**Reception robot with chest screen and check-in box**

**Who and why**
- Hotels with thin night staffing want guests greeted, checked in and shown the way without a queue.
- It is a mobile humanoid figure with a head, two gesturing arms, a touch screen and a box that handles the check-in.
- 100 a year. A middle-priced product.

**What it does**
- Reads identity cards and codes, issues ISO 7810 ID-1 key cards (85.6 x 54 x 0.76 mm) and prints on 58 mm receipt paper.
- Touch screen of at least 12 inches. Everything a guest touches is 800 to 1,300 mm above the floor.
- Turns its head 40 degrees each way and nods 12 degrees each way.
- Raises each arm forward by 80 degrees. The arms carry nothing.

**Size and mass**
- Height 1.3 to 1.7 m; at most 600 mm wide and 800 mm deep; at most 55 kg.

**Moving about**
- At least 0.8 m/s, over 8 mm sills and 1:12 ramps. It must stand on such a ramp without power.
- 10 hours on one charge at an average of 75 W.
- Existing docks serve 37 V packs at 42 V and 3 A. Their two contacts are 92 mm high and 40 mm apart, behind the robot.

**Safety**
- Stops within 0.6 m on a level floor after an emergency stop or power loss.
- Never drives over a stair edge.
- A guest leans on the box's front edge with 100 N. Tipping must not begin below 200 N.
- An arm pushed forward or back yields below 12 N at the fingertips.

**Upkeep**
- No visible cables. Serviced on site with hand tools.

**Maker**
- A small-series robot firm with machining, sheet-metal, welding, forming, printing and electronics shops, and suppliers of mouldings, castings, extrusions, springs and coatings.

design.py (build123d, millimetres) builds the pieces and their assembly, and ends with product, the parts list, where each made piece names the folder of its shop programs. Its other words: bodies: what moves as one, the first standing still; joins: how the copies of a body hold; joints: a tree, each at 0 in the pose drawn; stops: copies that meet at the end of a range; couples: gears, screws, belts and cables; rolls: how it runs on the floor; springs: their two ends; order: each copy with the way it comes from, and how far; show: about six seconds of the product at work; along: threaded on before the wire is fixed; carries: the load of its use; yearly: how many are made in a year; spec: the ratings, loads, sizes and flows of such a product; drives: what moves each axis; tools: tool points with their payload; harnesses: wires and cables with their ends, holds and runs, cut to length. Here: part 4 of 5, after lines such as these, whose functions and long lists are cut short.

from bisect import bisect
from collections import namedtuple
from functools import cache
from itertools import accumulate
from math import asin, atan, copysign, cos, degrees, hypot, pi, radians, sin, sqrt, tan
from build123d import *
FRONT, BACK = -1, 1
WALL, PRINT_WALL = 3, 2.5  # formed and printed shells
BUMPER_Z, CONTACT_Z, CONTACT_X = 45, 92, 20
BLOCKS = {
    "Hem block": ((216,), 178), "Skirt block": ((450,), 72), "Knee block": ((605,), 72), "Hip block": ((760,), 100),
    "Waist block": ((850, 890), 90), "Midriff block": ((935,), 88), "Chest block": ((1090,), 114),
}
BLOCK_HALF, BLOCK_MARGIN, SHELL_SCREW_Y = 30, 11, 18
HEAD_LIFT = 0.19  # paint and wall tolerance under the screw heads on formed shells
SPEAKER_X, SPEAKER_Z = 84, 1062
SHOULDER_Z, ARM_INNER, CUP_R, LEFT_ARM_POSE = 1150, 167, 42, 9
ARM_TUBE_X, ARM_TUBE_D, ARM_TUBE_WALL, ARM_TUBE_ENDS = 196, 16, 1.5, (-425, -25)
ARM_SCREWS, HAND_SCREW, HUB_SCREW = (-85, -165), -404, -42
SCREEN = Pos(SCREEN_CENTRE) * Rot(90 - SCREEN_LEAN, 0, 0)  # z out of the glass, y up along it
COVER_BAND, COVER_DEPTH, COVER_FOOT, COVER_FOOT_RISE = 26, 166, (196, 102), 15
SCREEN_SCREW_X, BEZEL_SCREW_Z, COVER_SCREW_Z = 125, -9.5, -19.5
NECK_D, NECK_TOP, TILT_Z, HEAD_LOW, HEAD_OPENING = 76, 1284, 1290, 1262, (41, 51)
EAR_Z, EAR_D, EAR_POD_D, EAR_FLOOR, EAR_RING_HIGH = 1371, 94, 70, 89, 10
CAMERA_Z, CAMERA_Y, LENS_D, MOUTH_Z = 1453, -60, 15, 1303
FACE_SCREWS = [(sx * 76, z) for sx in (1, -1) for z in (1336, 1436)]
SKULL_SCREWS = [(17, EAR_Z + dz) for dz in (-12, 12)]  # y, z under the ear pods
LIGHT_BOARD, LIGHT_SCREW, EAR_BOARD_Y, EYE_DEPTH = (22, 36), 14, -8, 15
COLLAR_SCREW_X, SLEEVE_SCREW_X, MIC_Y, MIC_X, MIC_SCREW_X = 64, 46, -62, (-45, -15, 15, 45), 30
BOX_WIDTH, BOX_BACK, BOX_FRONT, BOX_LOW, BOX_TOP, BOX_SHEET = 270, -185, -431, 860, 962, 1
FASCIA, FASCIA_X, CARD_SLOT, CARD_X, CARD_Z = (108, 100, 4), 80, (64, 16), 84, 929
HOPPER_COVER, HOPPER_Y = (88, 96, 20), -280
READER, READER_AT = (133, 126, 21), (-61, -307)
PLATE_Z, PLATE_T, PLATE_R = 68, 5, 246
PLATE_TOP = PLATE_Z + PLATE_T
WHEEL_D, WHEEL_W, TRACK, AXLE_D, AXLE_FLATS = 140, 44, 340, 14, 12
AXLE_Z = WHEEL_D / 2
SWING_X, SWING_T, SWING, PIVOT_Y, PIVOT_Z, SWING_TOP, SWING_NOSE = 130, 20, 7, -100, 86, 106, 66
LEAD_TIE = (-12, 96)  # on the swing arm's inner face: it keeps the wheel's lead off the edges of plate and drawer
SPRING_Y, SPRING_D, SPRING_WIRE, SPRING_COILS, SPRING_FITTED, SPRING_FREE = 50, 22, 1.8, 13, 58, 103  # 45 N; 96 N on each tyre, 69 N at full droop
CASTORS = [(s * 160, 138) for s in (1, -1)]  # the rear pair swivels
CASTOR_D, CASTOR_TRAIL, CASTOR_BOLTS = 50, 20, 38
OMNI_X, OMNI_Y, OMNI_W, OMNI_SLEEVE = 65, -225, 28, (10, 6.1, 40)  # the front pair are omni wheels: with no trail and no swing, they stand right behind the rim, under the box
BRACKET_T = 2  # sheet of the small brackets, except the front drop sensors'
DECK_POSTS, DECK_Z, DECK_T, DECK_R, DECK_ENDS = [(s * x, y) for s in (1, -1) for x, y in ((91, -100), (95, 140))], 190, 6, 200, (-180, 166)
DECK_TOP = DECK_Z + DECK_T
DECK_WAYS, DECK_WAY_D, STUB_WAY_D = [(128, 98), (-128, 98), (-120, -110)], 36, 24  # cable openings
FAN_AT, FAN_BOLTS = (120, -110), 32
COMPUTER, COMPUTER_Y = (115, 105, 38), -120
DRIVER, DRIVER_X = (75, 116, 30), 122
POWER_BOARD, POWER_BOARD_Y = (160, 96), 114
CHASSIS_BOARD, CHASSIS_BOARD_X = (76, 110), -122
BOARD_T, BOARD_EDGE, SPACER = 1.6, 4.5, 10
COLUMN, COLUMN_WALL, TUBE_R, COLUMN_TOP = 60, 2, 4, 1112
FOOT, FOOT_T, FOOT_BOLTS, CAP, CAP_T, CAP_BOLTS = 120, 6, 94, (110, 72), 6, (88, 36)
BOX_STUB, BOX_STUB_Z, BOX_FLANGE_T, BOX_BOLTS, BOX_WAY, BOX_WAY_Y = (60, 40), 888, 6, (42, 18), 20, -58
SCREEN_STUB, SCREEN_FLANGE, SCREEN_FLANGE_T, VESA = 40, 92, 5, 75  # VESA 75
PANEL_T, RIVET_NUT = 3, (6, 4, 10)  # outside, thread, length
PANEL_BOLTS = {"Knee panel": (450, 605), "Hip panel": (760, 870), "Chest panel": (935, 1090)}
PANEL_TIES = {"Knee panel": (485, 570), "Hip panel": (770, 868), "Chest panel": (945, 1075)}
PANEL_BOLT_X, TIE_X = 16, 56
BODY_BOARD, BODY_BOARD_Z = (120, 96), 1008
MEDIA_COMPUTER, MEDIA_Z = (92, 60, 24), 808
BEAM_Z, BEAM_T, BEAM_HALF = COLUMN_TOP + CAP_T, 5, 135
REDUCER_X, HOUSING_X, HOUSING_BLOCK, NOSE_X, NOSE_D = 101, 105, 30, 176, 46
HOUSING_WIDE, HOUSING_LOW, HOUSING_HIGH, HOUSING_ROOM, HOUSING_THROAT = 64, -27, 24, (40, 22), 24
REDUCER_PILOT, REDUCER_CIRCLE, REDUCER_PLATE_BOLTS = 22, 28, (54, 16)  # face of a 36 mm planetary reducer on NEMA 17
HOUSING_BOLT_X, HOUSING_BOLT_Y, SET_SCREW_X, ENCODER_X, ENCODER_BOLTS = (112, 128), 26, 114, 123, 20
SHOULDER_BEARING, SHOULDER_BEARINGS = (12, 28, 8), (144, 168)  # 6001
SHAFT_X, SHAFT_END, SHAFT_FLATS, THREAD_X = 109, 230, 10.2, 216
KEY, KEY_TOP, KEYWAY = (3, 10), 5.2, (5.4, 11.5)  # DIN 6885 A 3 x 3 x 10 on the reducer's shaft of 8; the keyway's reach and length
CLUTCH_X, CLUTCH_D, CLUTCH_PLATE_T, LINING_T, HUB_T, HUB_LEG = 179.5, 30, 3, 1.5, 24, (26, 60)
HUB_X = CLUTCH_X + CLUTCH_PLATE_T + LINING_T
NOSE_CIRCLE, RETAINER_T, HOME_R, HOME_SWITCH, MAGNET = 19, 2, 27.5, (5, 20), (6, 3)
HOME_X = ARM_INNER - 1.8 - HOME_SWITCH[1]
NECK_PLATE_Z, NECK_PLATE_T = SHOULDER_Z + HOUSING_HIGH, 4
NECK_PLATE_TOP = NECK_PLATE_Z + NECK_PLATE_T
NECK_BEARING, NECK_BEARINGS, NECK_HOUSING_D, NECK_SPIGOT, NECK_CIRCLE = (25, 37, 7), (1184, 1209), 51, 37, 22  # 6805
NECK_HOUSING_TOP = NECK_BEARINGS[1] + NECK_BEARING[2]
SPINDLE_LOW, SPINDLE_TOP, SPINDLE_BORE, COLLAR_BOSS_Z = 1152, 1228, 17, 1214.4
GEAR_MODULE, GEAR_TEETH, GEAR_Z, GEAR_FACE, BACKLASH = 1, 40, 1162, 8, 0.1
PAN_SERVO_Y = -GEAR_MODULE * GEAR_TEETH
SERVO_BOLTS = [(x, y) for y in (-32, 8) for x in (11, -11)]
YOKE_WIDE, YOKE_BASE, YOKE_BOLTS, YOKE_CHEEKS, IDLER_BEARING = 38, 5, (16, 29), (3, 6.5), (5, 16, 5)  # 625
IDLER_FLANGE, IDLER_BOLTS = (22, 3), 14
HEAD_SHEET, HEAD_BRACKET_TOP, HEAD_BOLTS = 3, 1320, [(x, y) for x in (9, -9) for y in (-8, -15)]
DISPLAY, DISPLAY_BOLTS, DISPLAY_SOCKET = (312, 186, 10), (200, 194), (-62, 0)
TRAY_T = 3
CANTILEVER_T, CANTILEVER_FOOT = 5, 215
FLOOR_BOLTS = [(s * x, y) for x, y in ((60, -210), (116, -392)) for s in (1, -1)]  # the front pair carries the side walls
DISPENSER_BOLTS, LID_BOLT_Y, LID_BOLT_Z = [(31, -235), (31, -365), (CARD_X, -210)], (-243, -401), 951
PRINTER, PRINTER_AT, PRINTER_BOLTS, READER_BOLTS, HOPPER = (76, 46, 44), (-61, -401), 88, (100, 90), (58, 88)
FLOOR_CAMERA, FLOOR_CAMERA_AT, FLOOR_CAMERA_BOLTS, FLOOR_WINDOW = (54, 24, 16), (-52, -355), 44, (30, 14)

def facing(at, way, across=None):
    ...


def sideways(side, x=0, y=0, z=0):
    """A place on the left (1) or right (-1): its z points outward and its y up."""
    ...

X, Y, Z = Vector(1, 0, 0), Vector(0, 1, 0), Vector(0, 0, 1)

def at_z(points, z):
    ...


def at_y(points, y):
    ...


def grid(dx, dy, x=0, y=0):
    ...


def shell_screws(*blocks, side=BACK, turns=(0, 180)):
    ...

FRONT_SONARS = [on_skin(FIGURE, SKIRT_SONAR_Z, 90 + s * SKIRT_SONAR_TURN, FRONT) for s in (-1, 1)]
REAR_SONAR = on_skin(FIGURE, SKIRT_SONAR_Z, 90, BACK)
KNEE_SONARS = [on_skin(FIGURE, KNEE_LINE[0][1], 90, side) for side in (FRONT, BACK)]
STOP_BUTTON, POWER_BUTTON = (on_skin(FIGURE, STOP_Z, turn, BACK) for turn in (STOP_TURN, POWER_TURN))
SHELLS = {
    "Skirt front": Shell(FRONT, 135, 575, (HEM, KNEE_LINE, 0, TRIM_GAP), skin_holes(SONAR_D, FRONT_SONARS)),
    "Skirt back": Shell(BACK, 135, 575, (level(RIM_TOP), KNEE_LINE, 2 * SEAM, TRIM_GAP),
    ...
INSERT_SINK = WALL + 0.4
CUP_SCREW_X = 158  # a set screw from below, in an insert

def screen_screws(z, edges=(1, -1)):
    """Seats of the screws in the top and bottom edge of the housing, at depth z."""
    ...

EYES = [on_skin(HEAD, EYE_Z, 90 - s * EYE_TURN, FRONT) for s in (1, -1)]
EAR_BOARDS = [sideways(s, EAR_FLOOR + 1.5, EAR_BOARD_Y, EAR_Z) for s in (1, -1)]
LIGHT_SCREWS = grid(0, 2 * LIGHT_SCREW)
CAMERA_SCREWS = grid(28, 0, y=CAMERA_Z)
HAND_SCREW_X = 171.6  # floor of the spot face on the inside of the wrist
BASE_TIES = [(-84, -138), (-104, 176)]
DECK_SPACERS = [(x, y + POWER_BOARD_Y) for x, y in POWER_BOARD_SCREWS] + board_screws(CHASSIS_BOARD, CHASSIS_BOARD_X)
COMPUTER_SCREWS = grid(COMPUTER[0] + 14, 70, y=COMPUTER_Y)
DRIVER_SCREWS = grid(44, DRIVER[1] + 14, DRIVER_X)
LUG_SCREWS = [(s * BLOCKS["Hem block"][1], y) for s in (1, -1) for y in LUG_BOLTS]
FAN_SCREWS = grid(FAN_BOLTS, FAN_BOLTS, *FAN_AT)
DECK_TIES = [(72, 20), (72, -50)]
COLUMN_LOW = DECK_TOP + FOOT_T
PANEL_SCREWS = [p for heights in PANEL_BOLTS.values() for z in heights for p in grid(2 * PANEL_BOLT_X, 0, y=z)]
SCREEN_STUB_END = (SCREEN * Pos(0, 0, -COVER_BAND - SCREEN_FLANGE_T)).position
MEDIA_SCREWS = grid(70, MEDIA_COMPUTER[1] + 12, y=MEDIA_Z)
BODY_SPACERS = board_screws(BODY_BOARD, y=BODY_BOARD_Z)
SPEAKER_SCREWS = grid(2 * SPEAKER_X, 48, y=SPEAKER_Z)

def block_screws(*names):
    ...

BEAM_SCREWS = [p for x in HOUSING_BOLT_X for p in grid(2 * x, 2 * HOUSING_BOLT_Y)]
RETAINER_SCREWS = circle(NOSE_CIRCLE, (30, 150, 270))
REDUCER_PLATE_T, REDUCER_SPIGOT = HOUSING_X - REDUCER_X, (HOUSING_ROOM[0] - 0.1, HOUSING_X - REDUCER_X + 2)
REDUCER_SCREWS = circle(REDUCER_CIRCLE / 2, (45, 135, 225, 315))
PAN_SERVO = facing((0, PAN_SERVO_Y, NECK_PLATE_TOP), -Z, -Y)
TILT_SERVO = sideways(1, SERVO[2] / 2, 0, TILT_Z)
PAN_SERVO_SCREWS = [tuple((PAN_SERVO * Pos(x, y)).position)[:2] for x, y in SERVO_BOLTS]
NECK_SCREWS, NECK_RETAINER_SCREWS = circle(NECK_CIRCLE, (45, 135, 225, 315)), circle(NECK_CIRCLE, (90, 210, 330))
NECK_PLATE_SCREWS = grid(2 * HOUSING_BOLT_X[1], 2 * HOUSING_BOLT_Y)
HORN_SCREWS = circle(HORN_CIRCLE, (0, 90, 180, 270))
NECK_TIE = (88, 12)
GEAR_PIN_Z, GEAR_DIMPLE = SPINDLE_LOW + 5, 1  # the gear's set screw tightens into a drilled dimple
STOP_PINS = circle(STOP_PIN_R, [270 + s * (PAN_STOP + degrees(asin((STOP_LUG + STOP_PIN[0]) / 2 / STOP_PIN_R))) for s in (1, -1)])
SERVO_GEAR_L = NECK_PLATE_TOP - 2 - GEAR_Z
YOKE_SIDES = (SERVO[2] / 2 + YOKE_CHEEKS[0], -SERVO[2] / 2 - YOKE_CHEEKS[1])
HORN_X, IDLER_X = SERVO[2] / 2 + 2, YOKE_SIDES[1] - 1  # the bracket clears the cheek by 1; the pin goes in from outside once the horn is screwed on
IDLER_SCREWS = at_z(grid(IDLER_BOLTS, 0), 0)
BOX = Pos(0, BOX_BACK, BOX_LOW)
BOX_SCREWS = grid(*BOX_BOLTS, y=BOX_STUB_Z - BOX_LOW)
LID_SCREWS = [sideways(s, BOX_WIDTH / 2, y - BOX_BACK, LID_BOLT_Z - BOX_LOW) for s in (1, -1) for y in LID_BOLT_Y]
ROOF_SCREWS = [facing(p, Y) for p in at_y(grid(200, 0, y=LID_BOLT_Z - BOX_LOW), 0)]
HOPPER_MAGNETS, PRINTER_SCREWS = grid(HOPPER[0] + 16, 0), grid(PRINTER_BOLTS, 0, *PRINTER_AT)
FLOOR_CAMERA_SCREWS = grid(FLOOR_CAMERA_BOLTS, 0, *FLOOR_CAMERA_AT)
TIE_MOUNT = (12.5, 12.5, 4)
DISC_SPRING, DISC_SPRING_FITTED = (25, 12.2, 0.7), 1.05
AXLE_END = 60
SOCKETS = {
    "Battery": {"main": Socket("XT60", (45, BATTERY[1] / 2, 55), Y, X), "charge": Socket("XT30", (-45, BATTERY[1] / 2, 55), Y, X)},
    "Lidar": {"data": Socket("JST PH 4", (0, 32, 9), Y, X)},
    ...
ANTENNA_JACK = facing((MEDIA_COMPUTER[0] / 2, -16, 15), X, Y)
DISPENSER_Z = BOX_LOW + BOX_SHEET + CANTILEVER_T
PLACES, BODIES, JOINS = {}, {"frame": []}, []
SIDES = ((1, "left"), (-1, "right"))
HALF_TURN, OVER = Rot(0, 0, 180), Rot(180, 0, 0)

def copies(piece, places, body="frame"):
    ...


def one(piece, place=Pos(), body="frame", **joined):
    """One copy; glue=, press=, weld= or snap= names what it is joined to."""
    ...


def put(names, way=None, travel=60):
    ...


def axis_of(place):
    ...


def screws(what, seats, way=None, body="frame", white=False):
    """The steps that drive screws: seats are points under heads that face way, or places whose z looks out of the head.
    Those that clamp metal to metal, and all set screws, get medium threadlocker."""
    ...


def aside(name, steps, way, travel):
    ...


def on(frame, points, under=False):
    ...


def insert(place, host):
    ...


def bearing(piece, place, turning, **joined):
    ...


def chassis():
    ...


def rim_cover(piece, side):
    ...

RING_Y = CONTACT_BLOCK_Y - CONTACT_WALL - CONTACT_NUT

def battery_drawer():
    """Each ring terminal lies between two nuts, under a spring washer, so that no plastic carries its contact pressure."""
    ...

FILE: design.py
def column_and_deck():
    column = one("Column", Pos(0, 0, COLUMN_LOW))
    forward = lambda y, z: facing((0, y, z), -Y, X)
    box_stub = one("Box stub", forward(-COLUMN / 2, BOX_STUB_Z), weld=column)  # all MIG fillets of 2
    screen_stub = one("Screen stub", forward(-COLUMN / 2, SCREEN_STUB_END.Z), weld=column)
    weldment = [put(column), put(one("Column foot", Pos(0, 0, DECK_TOP), weld=column), -Z), put(one("Column cap", Pos(0, 0, COLUMN_TOP), weld=column), Z),
                put(box_stub, -Y), put(one("Box flange", forward(BOX_BACK + BOX_FLANGE_T, BOX_STUB_Z), weld=box_stub), -Y),
                put(screen_stub, -Y), put(one("Screen flange", SCREEN * Pos(0, 0, -COVER_BAND - SCREEN_FLANGE_T), weld=screen_stub), -Y),
                put([one("Rivet nut", facing(p, -Y), crimp=column) for p in at_y(PANEL_SCREWS, COLUMN / 2)], Y, 20)]
    bolts, boards = grid(FOOT_BOLTS, FOOT_BOLTS), DECK_TOP + SPACER
    return [{"group": "column", "steps": weldment},
            *aside("deck", [put(one("Deck", Pos(0, 0, DECK_Z))), put("@column", Z), *screws("ISO4762 M8x25", at_z(bolts, COLUMN_LOW), Z),
                            put(copies("Column nut", on(Pos(), at_z(bolts, DECK_Z), True)), -Z, 30)], Z, 100),
            *screws("ISO7380 M6x16", at_z(DECK_POSTS, DECK_TOP), Z),
            put(copies("Deck grommet", at_z(DECK_WAYS, DECK_Z)), Z), put(one("Stub grommet", sideways(1, BOX_STUB[0] / 2 - COLUMN_WALL, BOX_WAY_Y, BOX_STUB_Z)), X),
            put(copies("Skirt lug", [(s * BLOCKS["Hem block"][1], BLOCK_HALF, DECK_TOP) for s in (1, -1)]), Z),
            *screws("ISO7380 M4x8", at_z(LUG_SCREWS, DECK_TOP + BRACKET_T), Z),
            put([one("Navigation computer", Pos(0, COMPUTER_Y, DECK_TOP)), one("Wheel driver", Pos(DRIVER_X, 0, DECK_TOP)), one("Fan", Pos(*FAN_AT, DECK_TOP))], Z),
            *screws("ISO7380 M4x10", at_z(COMPUTER_SCREWS + DRIVER_SCREWS, DECK_TOP + 3), Z), *screws("ISO7380 M3x16", at_z(FAN_SCREWS, DECK_TOP + 10), Z),
            put(copies("Board spacer", at_z(DECK_SPACERS, DECK_TOP)), Z),
            put([one("Power board", Pos(0, POWER_BOARD_Y, boards)), one("Chassis board", Pos(CHASSIS_BOARD_X, 0, boards))], Z),
            *screws("ISO7380 M3x6", at_z(DECK_SPACERS, boards + BOARD_T), Z)]


SHOULDERS = {side: sideways(side, 0, 0, SHOULDER_Z) for side, _ in SIDES}
ARM_POSES = {1: LEFT_ARM_POSE, -1: 0}


def on_shaft(side, x):
    """A place on a shoulder shaft, whose key looks to the back."""
    return SHOULDERS[side] * Pos(0, 0, x) * Rot(0, 0, 90 - 90 * side)


def shoulder_drive(side, hand):
    arm, out = f"{hand} arm", X * side
    fixed = lambda x: SHOULDERS[side] * Pos(0, 0, x)
    turning = lambda x: on_shaft(side, x)
    housing = one("Shoulder housing", fixed(HOUSING_X))
    bearings = [bearing("Shoulder", fixed(x), (arm, "frame")) for x in SHOULDER_BEARINGS]
    shaft, between = one("Shoulder shaft", turning(SHAFT_X), arm), fixed(SHOULDER_BEARINGS[0] + SHOULDER_BEARING[2])
    JOINS.extend([inner, shaft, "press"] for inner, _ in bearings)
    encoder = facing((side * ENCODER_X, HOUSING_WIDE / 2, SHOULDER_Z), Y, -X)
    spindle = [put(shaft), put(one("Encoder magnet", turning(ENCODER_X - 2), arm, glue=shaft), out, 120)]
    motor = [put(one("Reducer plate", fixed(REDUCER_X))), put([one("Shoulder motor", fixed(REDUCER_X) * Rot(0, 0, 90 - 90 * side)), one("Reducer shaft", turning(REDUCER_X), arm)], -out),
             *screws("ISO4762 M3x12", on(fixed(REDUCER_X), at_z(REDUCER_SCREWS, REDUCER_SPIGOT[1])))]
    steps = [put(housing), put(bearings[0], out), put(one("Outer spacer", between), out), put(one("Inner spacer", between, arm), out), put(bearings[1], out),
             put(one("Shoulder retainer", fixed(NOSE_X)), out), *screws("ISO7380 M3x8", on(fixed(NOSE_X), at_z(RETAINER_SCREWS, RETAINER_T))),
             put(f"@{hand} shoulder shaft", -out, 140), put(f"@{hand} shoulder motor", -out),
             *screws("ISO4762 M4x12", on(fixed(REDUCER_X), at_z(grid(*REDUCER_PLATE_BOLTS), 0), True)),
             *screws("ISO4026 M4x5", [turning(SET_SCREW_X) * facing((KEY_TOP + 5, 0, 0), X)], body=arm),
             put(one("Shoulder encoder", encoder), Y), *screws("ISO4762 M2.5x6", on(encoder, at_z(grid(0, ENCODER_BOLTS), 2)))]
    return [{"group": f"{hand} shoulder shaft", "steps": spindle}, {"group": f"{hand} shoulder motor", "steps": motor}, *aside(f"{hand} shoulder", steps, Z, 80)]


def shoulder_cup(side, hand):
    """Its switch sees a magnet in the hanging arm, so that the controller finds the arm again after a slip."""
    cup, under_nose = one("Shoulder cup", Rot(0, 0, 90 - 90 * side)), facing((side * CUP_SCREW_X, 0, SHOULDER_Z - NOSE_D / 2), -Z)
    steps = [put(cup), insert(under_nose * Pos(0, 0, 17), cup), put(one("Home switch", sideways(side, HOME_X, HOME_R, SHOULDER_Z), glue=cup), X * side, 30)]
    return [*aside(f"{hand} shoulder cup", steps, X * side, 110), *screws("ISO4026 M4x16", [under_nose * Pos(0, 0, 16)])]


def neck():
    """The spindle is pressed in over a tube anvil under the lower inner ring; the spindle spacer backs the upper one, so that no ball takes the force."""
    housing, between = one("Neck housing", Pos(0, 0, NECK_PLATE_TOP)), Pos(0, 0, NECK_BEARINGS[0] + NECK_BEARING[2])
    bearings = [bearing("Neck", Pos(0, 0, z), ("neck", "frame")) for z in NECK_BEARINGS]
    spindle = one("Spindle", Pos(0, 0, SPINDLE_TOP) * OVER, "neck")
    JOINS.extend([inner, spindle, "press"] for inner, _ in bearings)
    pins = [one("Stop pin", place, "neck", press=spindle) for place in on(PLACES["Spindle"][0], at_z(STOP_PINS, 0))]
    pinion = Pos(0, PAN_SERVO_Y, GEAR_Z) * Rot(0, 0, 180 / GEAR_TEETH)
    yoke = one("Yoke", facing((0, YOKE_WIDE / 2, SPINDLE_TOP), -Y, X), "neck")
    idler = bearing("Idler", sideways(1, YOKE_SIDES[1], 0, TILT_Z), ("head", "neck"), press=yoke)
    idler_pin = sideways(1, IDLER_X - HEAD_SHEET - IDLER_FLANGE[1], 0, TILT_Z)
    cheeks = [[(x, u, TILT_Z + v) for u, v in SERVO_BOLTS[:2]] for x in YOKE_SIDES]
    steps = [put(housing), put(bearings[0], Z), put(one("Neck spacer", between), Z), put(one("Spindle spacer", between, "neck"), Z), put(bearings[1], Z),
             put(one("Neck retainer", Pos(0, 0, NECK_HOUSING_TOP)), Z), *screws("ISO7380 M3x8", at_z(NECK_RETAINER_SCREWS, NECK_HOUSING_TOP + RETAINER_T), Z),
             put("@spindle", Z, 90), put(one("Neck plate", Pos(0, 0, NECK_PLATE_Z)), -Z), *screws("ISO7380 M3x10", at_z(NECK_SCREWS, NECK_PLATE_Z), -Z),
             {"put": [one("Servo", PAN_SERVO), one("Servo horn", pinion * Pos(0, 0, SERVO_GEAR_L + 2) * OVER, "pan pinion")], "path": [[0, 0, 5], [0, -50, 0]]},
             *screws("ISO4762 M2.5x8", at_z(PAN_SERVO_SCREWS, NECK_PLATE_Z), -Z),
             put(one("Spindle gear", Pos(0, 0, SPINDLE_LOW), "neck"), -Z), *screws("ISO4026 M4x8", [(0, NECK_BEARING[0] / 2 - GEAR_DIMPLE + 7.68, GEAR_PIN_Z)], Y, "neck"),
             put(one("Servo gear", pinion, "pan pinion"), -Z), *screws("ISO4762 M2x16", on(pinion, at_z(HORN_SCREWS, 0), True), body="pan pinion"),
             put(yoke, Z), *screws("ISO7380 M3x10", at_z(grid(*YOKE_BOLTS), SPINDLE_TOP + YOKE_BASE), Z, "neck"),
             put(idler, -X),
             put([one("Servo", TILT_SERVO, "neck"), one("Servo horn", TILT_SERVO, "head")], Z, 70),
             *screws("ISO4762 M2.5x6", cheeks[0], X, "neck"), *screws("ISO4762 M2.5x10", cheeks[1], -X, "neck"),
             put(one("Head bracket", Pos(0, 0, TILT_Z), "head"), Z),
             *screws("ISO4762 M2x6", on(TILT_SERVO, at_z(HORN_SCREWS, 2 + HEAD_SHEET)), body="head"),
             put(one("Idler pin", idler_pin, "head"), -X), *screws("ISO7380 M3x6", on(idler_pin, IDLER_SCREWS, True), body="head")]
    return [{"group": "spindle", "steps": [put(spindle), put(pins, Z, 20)]}, *aside("neck", steps, Z, 60), *screws("ISO7380 M4x12", at_z(NECK_PLATE_SCREWS, NECK_PLATE_TOP), Z)]


PANEL_Y = COLUMN / 2 + PANEL_T


def upper_frame():
    backward = lambda x, y, z: facing((x, y, z), Y, -X)
    media = backward(0, PANEL_Y, MEDIA_Z)
    return [put(one("Shoulder beam", Pos(0, 0, BEAM_Z)), Z), *screws("ISO7380 M6x12", at_z(grid(*CAP_BOLTS), BEAM_Z + BEAM_T), Z),
            *(step for side, hand in SIDES for step in shoulder_drive(side, hand)), *screws("ISO4762 M4x12", at_z(BEAM_SCREWS, BEAM_Z), -Z), *neck(),
            *(step for side, hand in SIDES for step in shoulder_cup(side, hand)),
            put([one(name, facing((0, PANEL_Y, heights[0]), -Y, X)) for name, heights in PANEL_BOLTS.items()], Y),
            *screws("ISO7380 M4x12", at_y(PANEL_SCREWS, PANEL_Y), Y),
            put(one("Media computer", media), Y), *screws("ISO7380 M3x6", at_y(MEDIA_SCREWS, PANEL_Y + 3), Y), put(one("Antenna", media * ANTENNA_JACK * Pos(0, 0, 1)), -X, 20),
            put(copies("Speaker", [backward(s * SPEAKER_X, PANEL_Y, SPEAKER_Z) for s in (1, -1)]), Y), *screws("ISO7380 M3x6", at_y(SPEAKER_SCREWS, PANEL_Y + 2), Y),
            put(copies("Board spacer", [backward(x, PANEL_Y, z) for x, z in BODY_SPACERS]), Y),
            put(one("Body board", backward(0, PANEL_Y + SPACER, BODY_BOARD_Z)), Y), *screws("ISO7380 M3x6", at_y(BODY_SPACERS, PANEL_Y + SPACER + BOARD_T), Y)]


def sonar(plane, shell, proud=0.1):
    return put(one("Sonar", plane.offset(proud).location, glue=shell), plane.z_dir, 30)


def bonded_blocks(shell, *names):
    """The groups that give each block its inserts, and the steps that bond them into a front shell."""
    groups, steps = [], []
    for name in names:
        for turn in (0, 180):
            seam = one(name, Rot(0, 0, turn), glue=shell)
            inserts = [insert(p.offset(-INSERT_SINK).location, seam) for p in shell_screws(name, turns=(turn,))]
            inserts += [insert(facing((x, BLOCK_HALF, z), Y), seam) for x, z in block_screws(name) if (x < 0) == bool(turn)]
            groups.append({"group": seam.lower().replace("-", " "), "steps": [put(seam), *inserts]})
            steps.append(put("@" + groups[-1]["group"], Y, 60))
    return groups, steps


def front_cover(name, shell, blocks, more):
    groups, bonding = bonded_blocks(shell, *blocks)
    heads = [(x, BLOCK_HALF + (BRACKET_T if z < PANEL_BOLTS["Knee panel"][0] else PANEL_T), z) for x, z in block_screws(*blocks)]
    return [*groups, *aside(name, [put(shell), *more, *bonding], -Y, 320), *screws("ISO7380 M4x10", heads, Y)]


def back_cover(name, shell, blocks, more):
    seats = [p.offset(0.05 if seam == "Midriff block" else HEAD_LIFT).location for seam in blocks for p in shell_screws(seam)]
    return [*(aside(name, [put(shell), *more], Y, 300) if more else [put(shell, Y, 300)]), *screws("ISO7380 M4x10", seats, white=True)]


def panel_button(piece, plane, nut_depth):
    return [put(one(piece, plane.offset(0.05).location), plane.z_dir, 45), put(one(f"{piece} nut", plane.offset(-nut_depth).location * OVER), -plane.z_dir, 35)]


def body_covers():
    for name in SHELLS:
        one(name)
    knee = [one("Knee trim", place, glue=f"Hip {half}-1") for place, half in ((Pos(), "front"), (HALF_TURN, "back"))]
    chest = [one("Chest trim", place, glue=f"Midriff {half}-1") for place, half in ((Pos(), "front"), (HALF_TURN, "back"))]
    JOINS.extend([[chest[0], "Chest front-1", "glue"], [chest[1], "Chest back-1", "glue"]])
    chest_groups, chest_blocks = bonded_blocks("Chest front-1", "Chest block")
    return [*front_cover("hip front", "Hip front-1", ("Knee block", "Hip block"), [put(knee[0], Y, 130), sonar(KNEE_SONARS[0], knee[0], 0.7)]),
            *front_cover("skirt front", "Skirt front-1", ("Hem block", "Skirt block"), [sonar(p, "Skirt front-1") for p in FRONT_SONARS]),
            *front_cover("waist front", "Waist front-1", ("Waist block",), []), *chest_groups,
            *front_cover("torso front", "Midriff front-1", ("Midriff block",), [put(chest[0], Y, 140), put("Chest front-1", -Y, 140), *chest_blocks]),
            *screws("ISO7380 M4x10", at_y(block_screws("Chest block"), PANEL_Y), Y),
            *back_cover("hip back", "Hip back-1", ("Knee block", "Hip block"), [put(knee[1], -Y, 130), sonar(KNEE_SONARS[1], knee[1], 0.7)]),
            *back_cover("skirt back", "Skirt back-1", ("Hem block", "Skirt block"), [sonar(REAR_SONAR, "Skirt back-1")]),
            *collar(), *back_cover("waist back", "Waist back-1", ("Waist block",), []),
            *back_cover("torso back", "Midriff back-1", ("Midriff block", "Chest block"),
                        [put(chest[1], -Y, 140), put("Chest back-1", Y, 140), *panel_button("Stop button", STOP_BUTTON, WALL + 0.75), *panel_button("Power button", POWER_BUTTON, WALL + 0.45)])]


def collar():
    bar = Pos(0, MIC_Y, COLLAR_BOSS_Z)
    steps = [put(one("Collar")), {"put": [one("Microphone bar", bar)], "path": [[0, 16, 0], [0, 0, -60]]},
             *screws("TAPPING 2.9x13", on(bar, at_z(grid(2 * MIC_SCREW_X, 0), -6), True)),
             put(one("Neck sleeve", Pos(0, 0, COLLAR_BOSS_Z - 2)), -Z, 120), *screws("TAPPING 2.9x9.5", at_z(grid(2 * SLEEVE_SCREW_X, 0), COLLAR_BOSS_Z - 2), -Z)]
    return [*aside("collar", steps, Z, 160), *screws("ISO7380 M4x10", at_z(grid(2 * COLLAR_SCREW_X, 0), NECK_PLATE_TOP + 4), Z)]


def light_board(place, under):
    heads = on(place, at_z(LIGHT_SCREWS, 0 if under else BOARD_T), under)
    return [put(one("Light board", place, "head"), axis_of(heads[0]), 20), *screws("TAPPING 2.2x6.5", heads, body="head")]


def head():
    face, camera = one("Face shell", body="head"), facing((0, CAMERA_Y, CAMERA_Z), -Y, X)
    eyes, fittings = [], []
    for plane, (_, hand) in zip(EYES, SIDES):
        guide = one("Eye ring", plane.location, "head", glue=face)
        eyes.append({"group": f"{hand} eye", "steps": [put(guide), put(one("Eye", plane.location, "head", glue=guide), plane.z_dir, 20),
                                                       *light_board(plane.offset(-EYE_DEPTH - BOARD_T).location, True)]})
        fittings.append(put(f"@{hand} eye", plane.z_dir, 40))
    fittings += [put(one("Camera", camera, "head"), Y, 100), *screws("TAPPING 2.2x6.5", at_y(CAMERA_SCREWS, CAMERA_Y + 1.6), Y, "head"),
                 *(step for place in EAR_BOARDS for step in light_board(place, False))]
    steps = [put(one("Head plate", Pos(0, 0, HEAD_BRACKET_TOP), "head"), Z), *screws("ISO7380 M3x6", at_z(HEAD_BOLTS, HEAD_BRACKET_TOP + HEAD_SHEET), Z, "head"),
             *eyes, *aside("face", [put(face), *fittings], -Y, 100), *screws("TAPPING 2.9x13", at_y(FACE_SCREWS, HEAD_SHEET), Y, "head"),
             put(one("Skull", body="head"), Y, 100)]
    for side, _ in SIDES:
        ear = sideways(side, EAR_FLOOR, 0, EAR_Z)
        ear_ring = one("Ear ring", ear, "head", glue=face)
        steps += [*screws("ISO7380 M3x6", [(side * EAR_FLOOR, y, z) for y, z in SKULL_SCREWS], X * side, "head"),
                  put(ear_ring, X * side), put(one("Ear pod", ear, "head", snap=ear_ring), X * side)]
    return steps


def check_in_box():
    lid, roof, under = one("Box lid", BOX), one("Box roof", BOX), BOX_TOP - BOX_SHEET
    clinched = lambda host, places: [put(one("Clinch nut", place, press=host), axis_of(place), 20) for place in places]  # clinched
    behind = lambda seats, gap: [BOX * seat * Pos(0, 0, -2 * BOX_SHEET - gap) * OVER for seat in seats]
    tray = [put(one("Box body", BOX)), put(one("Box cantilever", BOX * Pos(0, 0, BOX_SHEET)), Z, 120), *screws("ISO7380 M4x6", at_z(FLOOR_BOLTS, BOX_LOW), -Z, white=True),
            put(one("Floor camera", Pos(*FLOOR_CAMERA_AT, BOX_LOW + BOX_SHEET)), Z, 120), *screws("ISO7380 M3x6", at_z(FLOOR_CAMERA_SCREWS, BOX_LOW), -Z, white=True)]
    top = [put(lid), *clinched(lid, on(Pos(), at_z(PRINTER_SCREWS, under), True) + behind(LID_SCREWS, 0.1)),
           put(one("Identity reader", Pos(*READER_AT, BOX_TOP)), Z), *screws("ISO7380 M3x6", at_z(grid(*READER_BOLTS, *READER_AT), under), -Z),
           put(one("Receipt printer", Pos(*PRINTER_AT, BOX_TOP)), Z, 80), *screws("ISO7380 M3x6", at_z(PRINTER_SCREWS, BOX_TOP + 2), Z, white=True)]
    hopper = Pos(CARD_X, HOPPER_Y, BOX_TOP)
    cover = one("Hopper cover", hopper)
    magnets = [one("Cover magnet", place, glue=cover, magnet=lid) for place in on(hopper, at_z(HOPPER_MAGNETS, 0))]
    return [*aside("box", tray, -Y, 80), *screws("ISO7380 M5x12", [(x, BOX_BACK - BOX_SHEET - CANTILEVER_T, z + BOX_LOW) for x, z in BOX_SCREWS], -Y),
            {"put": [one("Card dispenser", Pos(CARD_X, HOPPER_Y, DISPENSER_Z))], "path": [[0, 0, 0.5], [0, 6.5, 0], [0, 0, 110]]},
            *screws("ISO7380 M4x6", at_z(DISPENSER_BOLTS, DISPENSER_Z + 2), Z),
            put(one("Box front", facing((FASCIA_X, BOX_FRONT, (BOX_LOW + BOX_TOP) / 2), -Y, X), glue="Box body-1"), -Y),  # on double-sided tape
            *aside("roof", [put(roof), *clinched(roof, behind(ROOF_SCREWS, 0))], Z, 40), *screws("ISO7380 M3x6", [BOX * place for place in ROOF_SCREWS], white=True),
            *screen(), *aside("lid", top, Z, 80), *screws("ISO7380 M3x6", [BOX * place for place in LID_SCREWS], white=True),
            *aside("hopper cover", [put(cover), put(magnets, -Z, 10)], Z, 40)]


def screen():
    out, floor = axis_of(SCREEN), TRAY_T - COVER_BAND
    edge = lambda planes: screws("ISO7380 M3x6", [SCREEN * p.location for p in planes], white=True)
    cover = [put(one("Screen cover", SCREEN)), put(one("Screen tray", SCREEN * Pos(0, 0, -COVER_BAND)), out), *edge(screen_screws(COVER_SCREW_Z)),
             put(copies("Board spacer", on(SCREEN, at_z(grid(*DISPLAY_BOLTS), floor))), out)]
    display = one("Display", SCREEN * Pos(0, 0, floor + SPACER))
    return [*aside("screen cover", cover, out, 160), *screws("ISO7380 M4x8", on(SCREEN, at_z(grid(VESA, VESA), floor))),
            put(display, out), *screws("ISO7380 M3x6", on(SCREEN, at_z(grid(*DISPLAY_BOLTS), floor + SPACER + 1.5))),
            put(one("Screen bezel", SCREEN, glue=display), out), *edge(screen_screws(BEZEL_SCREW_Z, (1,)))]  # on removable mounting tape


def arm(side, hand):
    body, out = f"{hand} arm", X * side
    hanging = Pos(0, 0, SHOULDER_Z) * Rot(ARM_POSES[side], 0, 0)
    shared = hanging * Rot(0, 0, 90 - 90 * side)
    down, back = -axis_of(hanging), Plane(hanging).y_dir
    slid_on = lambda piece, x, turn=Pos(): put(one(piece, on_shaft(side, x) * turn, body), out)
    inner_half = [slid_on("Clutch spacer", NOSE_X), slid_on("Clutch plate", CLUTCH_X), slid_on("Clutch lining", HUB_X - LINING_T)]
    elbow = one("Elbow", shared, body)
    limb = [put(one("Arm hub", hanging * sideways(side, HUB_X), body)), put(one("Arm tube", shared * Pos(ARM_TUBE_X, 0, ARM_TUBE_ENDS[0]), body), down),
            *screws("ISO7380 M4x25", [shared * facing((ARM_TUBE_X, HUB_LEG[0] / 2, HUB_SCREW), Y)], body=body),
            put(elbow, down, 260), put(one("Forearm", shared, body, glue=elbow), down, 230), put(one(f"{hand.title()} hand", hanging, body), down),
            *screws("ISO7380 M3x35", [shared * facing((HAND_SCREW_X, 0, HAND_SCREW), -X)], body=body, white=True)]
    spring_x = HUB_X + HUB_T + LINING_T + CLUTCH_PLATE_T
    washer_x = spring_x + 2 * DISC_SPRING_FITTED
    rear = one(f"{hand.title()} upper arm back", hanging, body)
    magnet = one("Home magnet", hanging * sideways(side, ARM_INNER + PRINT_WALL + 0.1, HOME_R), body, glue=rear)
    return [*inner_half, *aside(body, limb, out, 80),
            slid_on("Clutch lining", HUB_X + HUB_T), slid_on("Clutch plate", spring_x - CLUTCH_PLATE_T),
            slid_on("Disc spring", spring_x), slid_on("Disc spring", washer_x, OVER), slid_on("Clutch plate", washer_x), slid_on("Clutch nut", washer_x + CLUTCH_PLATE_T),
            put(one(f"{hand.title()} upper arm front", hanging, body), -back), *aside(f"{hand} arm back", [put(rear), put(magnet, -back, 40)], back, 60),
            *screws("TAPPING 2.9x32", [hanging * facing((side * ARM_TUBE_X, 11, z), Y) for z in ARM_SCREWS], body=body)]


ORDER = [*chassis(), *column_and_deck(), *battery_drawer(), *rim_cover("Rim back", BACK), *upper_frame(), *body_covers(), *head(), *check_in_box(), *arm(*SIDES[0]), *arm(*SIDES[1])]


# ---------------------------------------------------------------- axes
def hinge(name, on_body, moves, at, axis, **more):
    return {"name": name, "type": "hinge", "on": on_body, "moves": moves, "at": list(at), "axis": list(axis), **more}


# The ranges are the controller's. The arms carry no cable and have no stop: forced further, they slip in their clutches.
SHOULDER_RANGE, PAN_RANGE, TILT_RANGE = (-20, 90), (-45, 45), (-15, 15)
JOINTS = [hinge("head pan", "frame", "neck", (0, 0, SPINDLE_TOP), Z, range=PAN_RANGE),
          hinge("head tilt", "neck", "head", (0, 0, TILT_Z), X, range=TILT_RANGE),
          hinge("pan servo", "frame", "pan pinion", (0, PAN_SERVO_Y, NECK_PLATE_TOP), Z)]
DRIVES = [{"joint": "head pan", "by": ["Servo-1", "Servo horn-1"], "rated": 0.6, "peak": 2.8, "speed": 60},
          {"joint": "head tilt", "by": ["Servo-2", "Servo horn-2"], "rated": 0.6, "peak": 3, "speed": 45}]
STOPS, SPRINGS = [], []
for k, (side, word) in enumerate(SIDES, 1):
    JOINTS += [hinge(f"{word} suspension", "frame", f"{word} swing arm", (side * SWING_X, PIVOT_Y, PIVOT_Z), X, range=[-SWING, SWING], holds_by="load"),
               hinge(f"{word} wheel", f"{word} swing arm", f"{word} wheel", (side * TRACK / 2, 0, AXLE_Z), X),
               hinge(f"{word} shoulder", "frame", f"{word} arm", (side * SHOULDER_BEARINGS[1], 0, SHOULDER_Z), -X, range=[a + ARM_POSES[side] for a in SHOULDER_RANGE])]
    DRIVES += [{"joint": f"{word} wheel", "by": [f"Wheel stator-{k}", f"Wheel-{k}"], "rated": 3, "peak": 6, "speed": 820, "brake": True},
               {"joint": f"{word} shoulder", "by": [f"Shoulder motor-{k}", f"Reducer shaft-{k}"], "rated": 3, "peak": 4, "speed": 45}]
    STOPS += [{"joint": f"{word} suspension", "at": -SWING, "between": [f"Swing arm-{k}", "Base plate-1"]},
              {"joint": f"{word} suspension", "at": SWING, "between": [f"Swing arm-{k}", f"Spring post-{k}"]}]
    SPRINGS.append({"copy": f"Wheel spring-{k}", "from": [f"{word} swing arm", [side * SWING_X, SPRING_Y, SWING_TOP]],
                    "to": ["frame", [side * SWING_X, SPRING_Y, SWING_TOP + SPRING_FITTED]]})
for k, (x, y) in enumerate(CASTORS, 1):
    JOINTS += [hinge(f"castor swivel {k}", "frame", f"castor fork {k}", (x, y, PLATE_Z - 9), Z),
               hinge(f"castor wheel {k}", f"castor fork {k}", f"castor wheel {k}", (x, y + CASTOR_TRAIL, CASTOR_D / 2), X)]
JOINTS += [hinge(f"omni wheel {k}", "frame", f"omni wheel {k}", (side * OMNI_X, OMNI_Y, CASTOR_D / 2), X) for k, (side, _) in enumerate(SIDES, 1)]

SHOW = [{"move": {"roll": 400}, "seconds": 1.5},
        {"move": {"head pan": -30, "head tilt": 12, "right shoulder": 70}, "seconds": 1.6},
        {"light": True, "seconds": 0.4},
        {"move": {"head pan": 40, "head tilt": -8, "right shoulder": 0, "left shoulder": 75}, "seconds": 1.7},
        {"move": {"head pan": 0, "head tilt": 0, "left shoulder": 0, "roll": 0}, "seconds": 1.7}]


# ---------------------------------------------------------------- wiring
def sensor_pins(*signals):
    return [net for signal in signals for net in ("+5V", "GND", signal)]


TRUNK = ["+24V", "+12V", "STOP1", "STOP2", "GND", "GND", "KEY", "ON"]
CHASSIS_LINK = ["+5V", "GND", "ENABLE", "PACK_SENSE", "DOCK_SENSE", "STOP1_SENSE", "STOP2_SENSE", "MOTORS_SENSE"]
PINS = {  # nets of the boards' connectors, from pin 1
    "Power board": {"J1": ["GND", "PACK"], "J2": ["GND", "CHARGE"], "J3": ["DOCK", "GND"], "J4": ["GND", "MOTORS"], "J5": ["PC", "GND"], "J6": TRUNK, "J7": CHASSIS_LINK,
                    "J8": ["STOP2", "RELEASE"]},
    "Chassis board": {"J1": CHASSIS_LINK, "J2": ["GND", "TX", "RX"], "J3": [*sensor_pins("DROP1", "DROP2"), "BUMPER1", "GND"],
                      "J4": [*sensor_pins("DROP3", "DROP4"), "BUMPER2", "GND"], "J5": sensor_pins("SONAR1", "SONAR2", "SONAR3"), "J6": sensor_pins("SONAR4", "SONAR5")},
    "Body board": {"J1": TRUNK, "J2": ["MEDIA", "GND", "TX", "RX"], "J3": ["BOX", "BOX", "GND", "GND"],
                   **{f"J{3 + k}": [f"A{k}-", f"A{k}+", f"B{k}+", f"B{k}-", *sensor_pins(f"ANGLE{k}", f"HOME{k}")] for k in (1, 2)},
                   "J6": ["GND", "PAN", "BUS"], "J7": ["GND", "TILT", "BUS", "LAMPS", "EYES", "LAMPS", "EARS"], "J8": ["LAMPS", "STOP1", "LAMPS", "STOP2", "KEY", "ON"]},
    "Light board": {"J1": ["LAMPS", "GND", "LAMPS", "GND"]},
}


def jack(board, ref, copy=1, **more):
    return {"board": f"{board} board-{copy}", "ref": ref, **more}


def port(piece, name, copy=1, **more):
    plug, at, out, across = SOCKETS[piece][name]
    mouth = Plane(PLACES[piece][copy - 1] * facing(at, out, across))
    return end(f"{piece}-{copy}", plug, mouth.origin, mouth.z_dir, mouth.x_dir, **more)


def end(copy, by, at, out, across, **more):
    return {"on": copy, "by": by, **{key: [round(v, 3) for v in value] for key, value in (("at", at), ("out", out), ("row", across))}, **more}


def tie(copy, at, way, **more):
    return {"tie": copy, "at": list(at), "along": list(way), **more}


def panel_tie(name, side, k, y=PANEL_Y + 4):
    return tie(f"{name} panel-1", (side * TIE_X, y, PANEL_TIES[f"{name} panel"][k]), Z)

def mount(host, at, out, way, step, body="frame", **more):
    """A tie on a mount that is stuck to host right after a step of the order."""
    name = one("Tie mount", facing(at, out, way), body, glue=host)
    ORDER.insert(next(k for k, s in enumerate(ORDER) if step in s.get("put", ())) + 1, put(name, out, 8))
    return tie(name, Vector(at) + out * (TIE_MOUNT[2] + 3.5), way, **more)


def on_column(x, side, z):
    return mount("Column-1", (x, side * COLUMN / 2, z), Y * side, Z, "@deck")


def wires(a, b, nets, size, amps=0.1, first=(1, 1)):
    """Pin to pin, from the first pin of each end on."""
    colours = {"GND": "black", "+5V": "orange", **dict.fromkeys(("+12V", "PC", "MEDIA", "LAMPS"), "yellow"),
               **dict.fromkeys(("+24V", "PACK", "MOTORS", "CHARGE", "DOCK", "BOX", "PAN", "TILT"), "red")}
    signals = ("white", "green", "blue", "violet", "grey", "brown")
    return [[net, f"{a}.{first[0] + k}", f"{b}.{first[1] + k}", f"{size} {colours.get(net, signals[k % 6])}", amps] for k, net in enumerate(nets)]


def usb(a, b, first=1):
    cores = zip(("VBUS", "D-", "D+", "GND"), ("red", "white", "green", "black"))
    return {"kind": "4x0.08 screened robot cable", "d": 2.8, "from": a, "to": b, "cores": [[net, str(first + k), str(k + 1), colour, 0.3] for k, (net, colour) in enumerate(cores)]}


def harness(name, after, ends, runs, links=(), holds={}, cables=()):
    ends = {key: {**plug, "keyed": f"label {name}, {key}"} for key, plug in ends.items()}
    return {"name": name, "after": after, "ends": ends, "holds": holds, "runs": runs, "wires": list(links), "cables": list(cables)}


def sleeved(*via, cover="braid"):
    return {"via": list(via), "cover": cover}


BASE_WIRED, PACK_WIRED, BODY_WIRED = "Chassis board-1", "@battery drawer", "Body board-1"


def wheel_lead(k, word, holds, run):
    ends = {"hub": end(f"Wheel stator-{k}", "lead", (SIDES[k - 1][0] * (TRACK / 2 - AXLE_END), 0, AXLE_Z), -X * SIDES[k - 1][0], Y, pitch=0.8),
            **{name: port("Wheel driver", f"{name} {k}") for name in ("phases", "brake", "sensors")}}
    links = wires("hub", "phases", "UVW", "AWG18 silicone", 5) + wires("hub", "sensors", ("+5V", "GND", "HU", "HV", "HW", "A", "B"), "AWG28 silicone", first=(4, 1))
    links += wires("hub", "brake", ("BRAKE+", "BRAKE-"), "AWG26 silicone", 0.3, (11, 1))
    side = SIDES[k - 1][0]
    holds["arm"] = mount(f"Swing arm-{k}", (side * (SWING_X - SWING_T / 2), *LEAD_TIE), -X * side, (Z - Y).normalized(), f"@{word} wheel unit", f"{word} swing arm")
    return harness(f"{word.title()} wheel", BASE_WIRED, ends, [run, ["fork", 31, "phases"], ["fork", 43, "brake"], ["fork", 55, "sensors"]], links, holds)


def post_tie(k):
    x, y = DECK_POSTS[k - 1]
    return tie(f"Deck post-{k}", (x + copysign(10.5, x), y, 120), Z)


def floor_sensors(word, k, ref, holds, runs):
    nets = PINS["Chassis board"][ref]
    ends = {"board": jack("Chassis", ref, fitted_in_place=True), "left": port("Drop sensor", "io", 2 * k - 1, after="Drop sensor-3"), "right": port("Drop sensor", "io", 2 * k, after="Drop sensor-3"),
            "bumper": port("Bumper", "io", k)}
    links = [w for name, pin, count in (("left", 1, 3), ("right", 4, 3), ("bumper", 7, 2)) for w in wires("board", name, nets[pin - 1:pin - 1 + count], "AWG26", first=(pin, 1))]
    holds = {"post": post_tie(k + 2), "plate": tie("Base plate-1", (*BASE_TIES[k - 1], PLATE_TOP + 3), Y), **holds}
    return harness(f"{word.title()} floor", BASE_WIRED, ends, runs, links, holds)


def sonars(word, side, ref, numbers, after, runs):
    ends = {"board": jack("Chassis", ref), **{f"sonar {n}": port("Sonar", "io", n) for n in numbers}}
    links = [w for k, n in enumerate(numbers) for w in wires("board", f"sonar {n}", PINS["Chassis board"][ref][3 * k:3 * k + 3], "AWG26", first=(3 * k + 1, 1))]
    return harness(f"{word} sonars", after, ends, runs, links, {name: on_column(0, side, z) for name, z in (("column", 300), ("upper", 410))})


def shoulder_lead(k, runs, ends={}, links=(), holds={}):
    (side, word), nets = SIDES[k - 1], PINS["Body board"][f"J{3 + k}"]
    ends = {"board": jack("Body", f"J{3 + k}", fitted_in_place=True), "motor": port("Shoulder motor", "coils", k), "encoder": port("Shoulder encoder", "io", k),
            "home": end(f"Home switch-{k}", "lead", (side * HOME_X, HOME_R, SHOULDER_Z), -X * side, Z, pitch=1), **ends}
    links = [*wires("board", "motor", nets[:4], "AWG24", 1.2), *wires("board", "encoder", nets[4:7], "AWG26", first=(5, 1)),
             *wires("board", "home", nets[7:], "AWG28", first=(8, 1)), *links]
    runs = [*runs, ["panel", 135, (side * 92, 44, 1110), (side * 126, 42, 1128), (side * 137, 35, 1142), "home"]]
    return harness(f"{word.title()} shoulder", BODY_WIRED, ends, runs, links, {"panel": panel_tie("Chest", side, 1), **holds})


def button_lugs(piece, plane, radius):
    return end(f"{piece}-1", "solder", plane.from_local_coords((0, -radius, -21)), -plane.y_dir, plane.x_dir, pitch=3)


# Rail    source                                  feeds, with the fuse of each branch
# 37 V    pack, 20 A fuse                         converters; the motor switch
# MOTORS  37 V behind two MOSFETs, precharged     wheel driver, 2 x 10 A peak; the 24 V converter
# BRAKES  wheel driver, 24 V 2 x 0.5 A            wheel brakes, 2 x 0.3 A; off at a stop
# 24 V    power board, 4 A fuse, off at a stop    stepper drivers, 2 x 1.2 A; servo converter; dispenser and printer, 2.5 A
# SERVO   body board, 12 V 5 A, off at a stop     pan servo, 2 A; tilt servo, 1.5 A; each stalls at 1.4 A
# 12 V    power board, 5 A                        navigation computer with fan, lidar and floor camera, 3 A; trunk, 3 A: media computer with display,
#                                                 camera, microphones and reader, 2.5 A; lights and stop loops, 0.5 A
# 5 V     power board, 0.75 A fuse                chassis controller, sonars, drop sensors
# 5 V     body board, 0.1 A                       body controller, shoulder encoders and home switches
#
# Hub motors with their brakes, Hall sensors and encoders: wheel driver, by "Left wheel" and "Right wheel".
# Steppers: drivers A1 and A2 of the body board; their encoders and home switches: its inputs; by "Left shoulder" and "Right shoulder".
# Servos with their encoders: the body board's bus, by "Left shoulder" (pan) and "Head" (tilt). Arms and head have no brakes.
# Sonars, drop sensors and bumpers: chassis board. Lidar, floor camera and fan: navigation computer. The hotel's network: the media computer's Wi-Fi.
# In reverse, the speed is 0.2 m/s: it then stops in 30, and the drop sensors lead the wheels by 45 or more.
# Down the ramps marked on its map, the speed is 0.5 m/s at most, and never in reverse.
# Stop button and power button: "Buttons", body board, "Trunk". One contact of the stop button opens the motor switch; the other opens the wheel
# driver's stop input ("Driver stop") and shuts down the 24 V converter. The chassis board can do both, and reads both contacts and MOTORS before each start.
# Either way, and with the pack flat or switched off, the springs set the brakes: 57 N stop it from 1 m/s in 0.43 m, and hold it on a ramp of 1:12 (40 N).
HARNESSES = [
    harness("Battery", PACK_WIRED, {"pack": port("Battery", "main"), "board": jack("Power", "J1")},
            [["pack", 195, (62, 216, 128), (104, 196, 160), "deck", 210, (122, 118, 174), (126, 105, 200), (116, 110, 252), (84, 122, 266), "board"]],
            wires("pack", "board", PINS["Power board"]["J1"], "AWG14 silicone", 12), {"deck": mount("Deck-1", (112, 150, DECK_Z), -Z, -Y, "@deck")}),
    harness("Charge", PACK_WIRED, {"pack": port("Battery", "charge"), "board": jack("Power", "J2")},
            [["pack", 190, (-62, 210, 128), (-104, 194, 160), "deck", 180, (-120, 118, 176), (-125, 103, 200), (-112, 104, 244), (-84, 104, 252), "board"]],
            wires("pack", "board", PINS["Power board"]["J2"], "AWG18 silicone", 3), {"deck": mount("Deck-1", (-112, 150, DECK_Z), -Z, -Y, "@deck")}),
    harness("Dock", PACK_WIRED, {"board": jack("Power", "J3"), **{name: end(f"Charging contact-{k}", "ring M5", (s * CONTACT_X, RING_Y, CONTACT_Z), Z, -Y, after="Contact nut-1")
                                                                for k, s, name in ((1, 1, "plus"), (2, -1, "minus"))}},
            [["board", 155, (-60, 160, 240), (-30, 184, 205), "fork"], ["fork", 60, "plus"], ["fork", 60, "minus"]],
            wires("board", "plus", ["DOCK"], "AWG18 silicone", 3) + wires("board", "minus", ["GND"], "AWG18 silicone", 3, (2, 1)), {"fork": {"at": [0, 196, 146], "along": [0, 0.3, -1]}}),
    harness("Driver stop", BASE_WIRED, {"board": jack("Power", "J8"), "driver": port("Wheel driver", "stop")},
            [sleeved("board", 125, (54, 54, 252), (88, 28, 254), "driver", cover="twisted")], wires("board", "driver", PINS["Power board"]["J8"], "AWG26")),
    harness("Driver supply", BASE_WIRED, {"board": jack("Power", "J4"), "driver": port("Wheel driver", "power")},
            [["board", 115, (84, 73, 274), "driver"]], wires("board", "driver", PINS["Power board"]["J4"], "AWG14 silicone", 10)),
    wheel_lead(1, "left", {"deck": mount("Deck-1", (98, 40, DECK_Z), -Z, Y, "@deck"), "fork": {"at": [146, 56, 262], "along": [0, -1, 0]}},
               sleeved("hub", 43, "arm", 130, (108, -24, 135), (100, 0, 174), "deck", 175, (112, 72, 174), (133, 94, 196), (140, 88, 244), "fork")),
    wheel_lead(2, "right", {"deck": mount("Deck-1", (-98, 40, DECK_Z), -Z, Y, "@deck"), "across": mount("Deck-1", (40, 92, DECK_Z), -Z, X, "@deck"), "fork": {"at": [124, 56, 262], "along": [0, -1, 0]}},
               sleeved("hub", 43, "arm", 130, (-108, -24, 135), (-100, 0, 174), "deck", 175, (-70, 86, 180), "across", 185, (100, 92, 174), (122, 92, 198), (123, 86, 244), "fork")),
    harness("Computer supply", BASE_WIRED, {"board": jack("Power", "J5"), "computer": port("Navigation computer", "power")},
            [["board", 85, (66, 56, 232), "rear", 75, "front", 70, (80, -86, 210), "computer"]], wires("board", "computer", PINS["Power board"]["J5"], "AWG20", 1.3),
            {name: tie("Deck-1", (x, y, DECK_TOP + 3), Y) for name, (x, y) in zip(("rear", "front"), DECK_TIES)}),
    harness("Driver bus", BASE_WIRED, {"computer": port("Navigation computer", "drives"), "driver": port("Wheel driver", "bus")},
            [sleeved("computer", 120, (90, -102, 232), (98, -66, 250), "driver", cover="twisted")], wires("computer", "driver", ("GND", "A", "B"), "AWG26")),
    harness("Fan", BASE_WIRED, {"fan": end("Fan-1", "lead", (FAN_AT[0] - 20, FAN_AT[1] - 10, DECK_TOP + 6), -X, Y, pitch=1.2), "computer": port("Navigation computer", "fan")},
            [["fan", 50, "computer"]], wires("fan", "computer", ("+12V", "GND"), "AWG26")),
    harness("Lidar", BASE_WIRED, {"lidar": port("Lidar", "data", after="@lidar"), "computer": port("Navigation computer", "lidar")},
            [["lidar", 105, (-6, -112, 145), (-20, -122, 178), "deck", 160, (-102, -120, 176), (-118, -116, 196), (-100, -130, 218), "computer"]],
            holds={"deck": mount("Deck-1", (-52, -124, DECK_Z), -Z, X, "@deck")}, cables=[usb("computer", "lidar")]),
    harness("Chassis supply", BASE_WIRED, {"power": jack("Power", "J7"), "chassis": jack("Chassis", "J1")},
            [["power", 95, (-83, 59, 246), "chassis"]], wires("power", "chassis", CHASSIS_LINK, "AWG22", 0.4)),
    harness("Chassis data", BASE_WIRED, {"board": jack("Chassis", "J2"), "computer": port("Navigation computer", "chassis")},
            [sleeved("board", 130, (-88, -70, 250), (-80, -116, 240), "computer", cover="twisted")], wires("board", "computer", ("GND", "TX>RX", "RX>TX"), "AWG26")),
    floor_sensors("front", 1, "J3", {"middle": mount("Base plate-1", (-72, -203, PLATE_TOP), Z, Y, "Base plate-1"), "under": mount("Base plate-1", (0, -230, PLATE_Z), -Z, Y, "Base plate-1")},
                  [sleeved("board", 190, (-126, -75, 242), (-122, -104, 196), "post", 75, "plate", 70, "middle"), ["middle", 90, (-62, -220, 98), (-42, -206, 114), "right"],
                   ["middle", 145, (-62, -222, 102), (-24, -216, 118), (10, -204, 116), "left"], ["middle", 120, (-58, -230, 80), (-24, -243, 79), (-6, -250, 70), "under", 65, (0, -216, 52), "bumper"]]),
    floor_sensors("rear", 2, "J4", {"far post": post_tie(2), "under": mount("Base plate-1", (-76, 216, PLATE_Z), -Z, X, "Base plate-1"),
                                    **{name: mount("Deck-1", (x, 120, DECK_Z), -Z, X, "@deck") for name, x in (("deck", -55), ("across", 55))}},
                  [sleeved("board", 200, (-134, 68, 240), (-132, 93, 196), (-114, 112, 156), "post", 70, "plate"), ["plate", 60, (-116, 192, 98), "right"],
                   ["plate", 115, (-130, 198, 80), (-122, 218, 70), "under", 118, (-30, 214, 52), "bumper"],
                   ["board", 195, (-128, 66, 244), (-122, 92, 196), (-98, 114, 176), "deck", 115, "across", 105, (98, 128, 164), "far post", 85, (106, 180, 108), "left"]]),
    sonars("Front", FRONT, "J5", (1, 2, 3), "@skirt front",
           [sleeved("board", 150, (-70, -30, 246), (-20, -42, 256), "column"), ["column", 115, "upper", 90, "sonar 1"], ["column", 125, "sonar 2"], ["column", 125, "sonar 3"]]),
    sonars("Rear", BACK, "J6", (4, 5), BASE_WIRED,
           [sleeved("board", 150, (-70, 24, 246), (-16, 42, 262), "column"), ["column", 115, "upper", 120, (-28, 46, 452), "sonar 4"], ["column", 175, (0, 62, 360), (0, 96, 316), "sonar 5"]]),
    harness("Trunk", BODY_WIRED, {"power": jack("Power", "J6"), "body": jack("Body", "J1")},
            [sleeved("power", 145, "column", 145, "knee", 90, "thigh", 115, "middle", 115, "hip", 105, "waist"), ["waist", 135, (50, 66, 925), (42, 78, 958), "body"]],
            [*wires("power", "body", TRUNK[:2], "AWG20", 3), *wires("power", "body", TRUNK[2:4], "AWG24", first=(3, 3)),
             *wires("power", "body", TRUNK[4:6], "AWG20", 3, (5, 5)), *wires("power", "body", TRUNK[6:], "AWG24", first=(7, 7))],
            {"column": on_column(18, BACK, 355), "middle": on_column(18, BACK, 670),
             "knee": panel_tie("Knee", 1, 0), "thigh": panel_tie("Knee", 1, 1), "hip": panel_tie("Hip", 1, 0), "waist": panel_tie("Hip", 1, 1)}),
    harness("Network", BODY_WIRED, {"base": port("Navigation computer", "net"), "media": port("Media computer", "net")},
            [["base", 175, (-106, -92, 240), (-76, -50, 268), "side", 120, (-38, 34, 350), "column", 110, "knee", 90, "thigh", 115, "middle", 95, "media"]],
            holds={"side": mount("Column-1", (-COLUMN / 2, -14, 305), -X, Z, "@deck"), "column": on_column(-18, BACK, 390), "middle": on_column(-18, BACK, 670),
                   "knee": panel_tie("Knee", -1, 0), "thigh": panel_tie("Knee", -1, 1)},
            cables=[{"kind": "Cat6 slim patch cable", "d": 3.8, "from": "base", "to": "media"}]),
    harness("Media supply", BODY_WIRED, {"board": jack("Body", "J2"), "media": port("Media computer", "link")},
            [["board", 160, (-32, 72, 950), (2, 62, 885), "media"]], wires("board", "media", ("MEDIA", "GND", "TX>RX", "RX>TX"), "AWG22", 1.5)),
    harness("Display", BODY_WIRED, {"media": port("Media computer", "display"), "display": port("Display", "usb")},
            [["media", 140, (-40, 44, 896), (-42, 16, 922), "column", 56, "upper", 190, (-58, -66, 1046), (-62, -110, 1058), "display"]],
            holds={"column": mount("Column-1", (-COLUMN / 2, 0, 975), -X, Z, "@deck"), "upper": mount("Column-1", (-COLUMN / 2, -16, 1025), -X, Z - Y, "@deck")},
            cables=[{"kind": "USB cable", "d": 4, "from": "media", "to": "display", "amps": 1.4}]),
    harness("Sound", BODY_WIRED, {"media": port("Media computer", "sound"), "left": port("Speaker", "coil", 1), "right": port("Speaker", "coil", 2), "microphones": port("Microphone bar", "usb")},
            [["media", 41, "fork", 120, (40, 54, 915), "left panel", 105, (70, 42, 975), "left"], ["fork", 85, "right panel", 115, (-76, 42, 975), "right"],
             ["fork", 160, (-44, 40, 912), (-56, 20, 935), "upper", 290, (-62, 4, 1104), (-60, -52, 1110), (-30, -74, 1140), (-46, -64, 1180), "microphones"]],
            wires("media", "left", ("L+", "L-"), "AWG26", 0.6, (5, 1)) + wires("media", "right", ("R+", "R-"), "AWG26", 0.6, (7, 1)),
            {"fork": {"at": [-21, 50, 880], "along": [0, 0, 1]}, "left panel": panel_tie("Chest", 1, 0), "right panel": panel_tie("Chest", -1, 0),
             "upper": mount("Chest panel-1", (-62, COLUMN / 2, 1010), -Y, Z, "Chest panel-1")}, [usb("media", "microphones")]),
    shoulder_lead(1, [["board", 50, "panel", 95, (46, 44, 1120), "motor"], ["panel", 115, (90, 50, 1115), (114, 54, 1142), "encoder"],
                      ["bus", 80, (36, 68, 1058), "panel", 145, (74, 44, 1120), (86, 44, 1170), "plate", 95, (78, -30, 1188), "servo"]],
                  {"bus": jack("Body", "J6"), "servo": port("Servo", "tail")}, wires("bus", "servo", PINS["Body board"]["J6"], "AWG22", 1), {"plate": tie("Neck plate-1", (*NECK_TIE, NECK_PLATE_TOP + 2.5), Y)}),
    shoulder_lead(2, [["board", 50, "panel", 95, (-46, 44, 1120), "motor"], ["panel", 115, (-90, 50, 1115), (-114, 54, 1142), "encoder"]]),
    harness("Buttons", BODY_WIRED, {"board": jack("Body", "J8"), "stop": button_lugs("Stop button", STOP_BUTTON, 11), "power": button_lugs("Power button", POWER_BUTTON, 8)},
            [["board", 115, (-18, 72, 1020), (-4, 84, 1020), "fork"], ["fork", 80, "stop"], ["fork", 80, "power"]],
            wires("board", "stop", PINS["Body board"]["J8"][:4], "AWG26") + wires("board", "power", PINS["Body board"]["J8"][4:], "AWG26", first=(5, 1)), {"fork": {"at": [0, 80, 1075], "along": [0, 0, 1]}}),
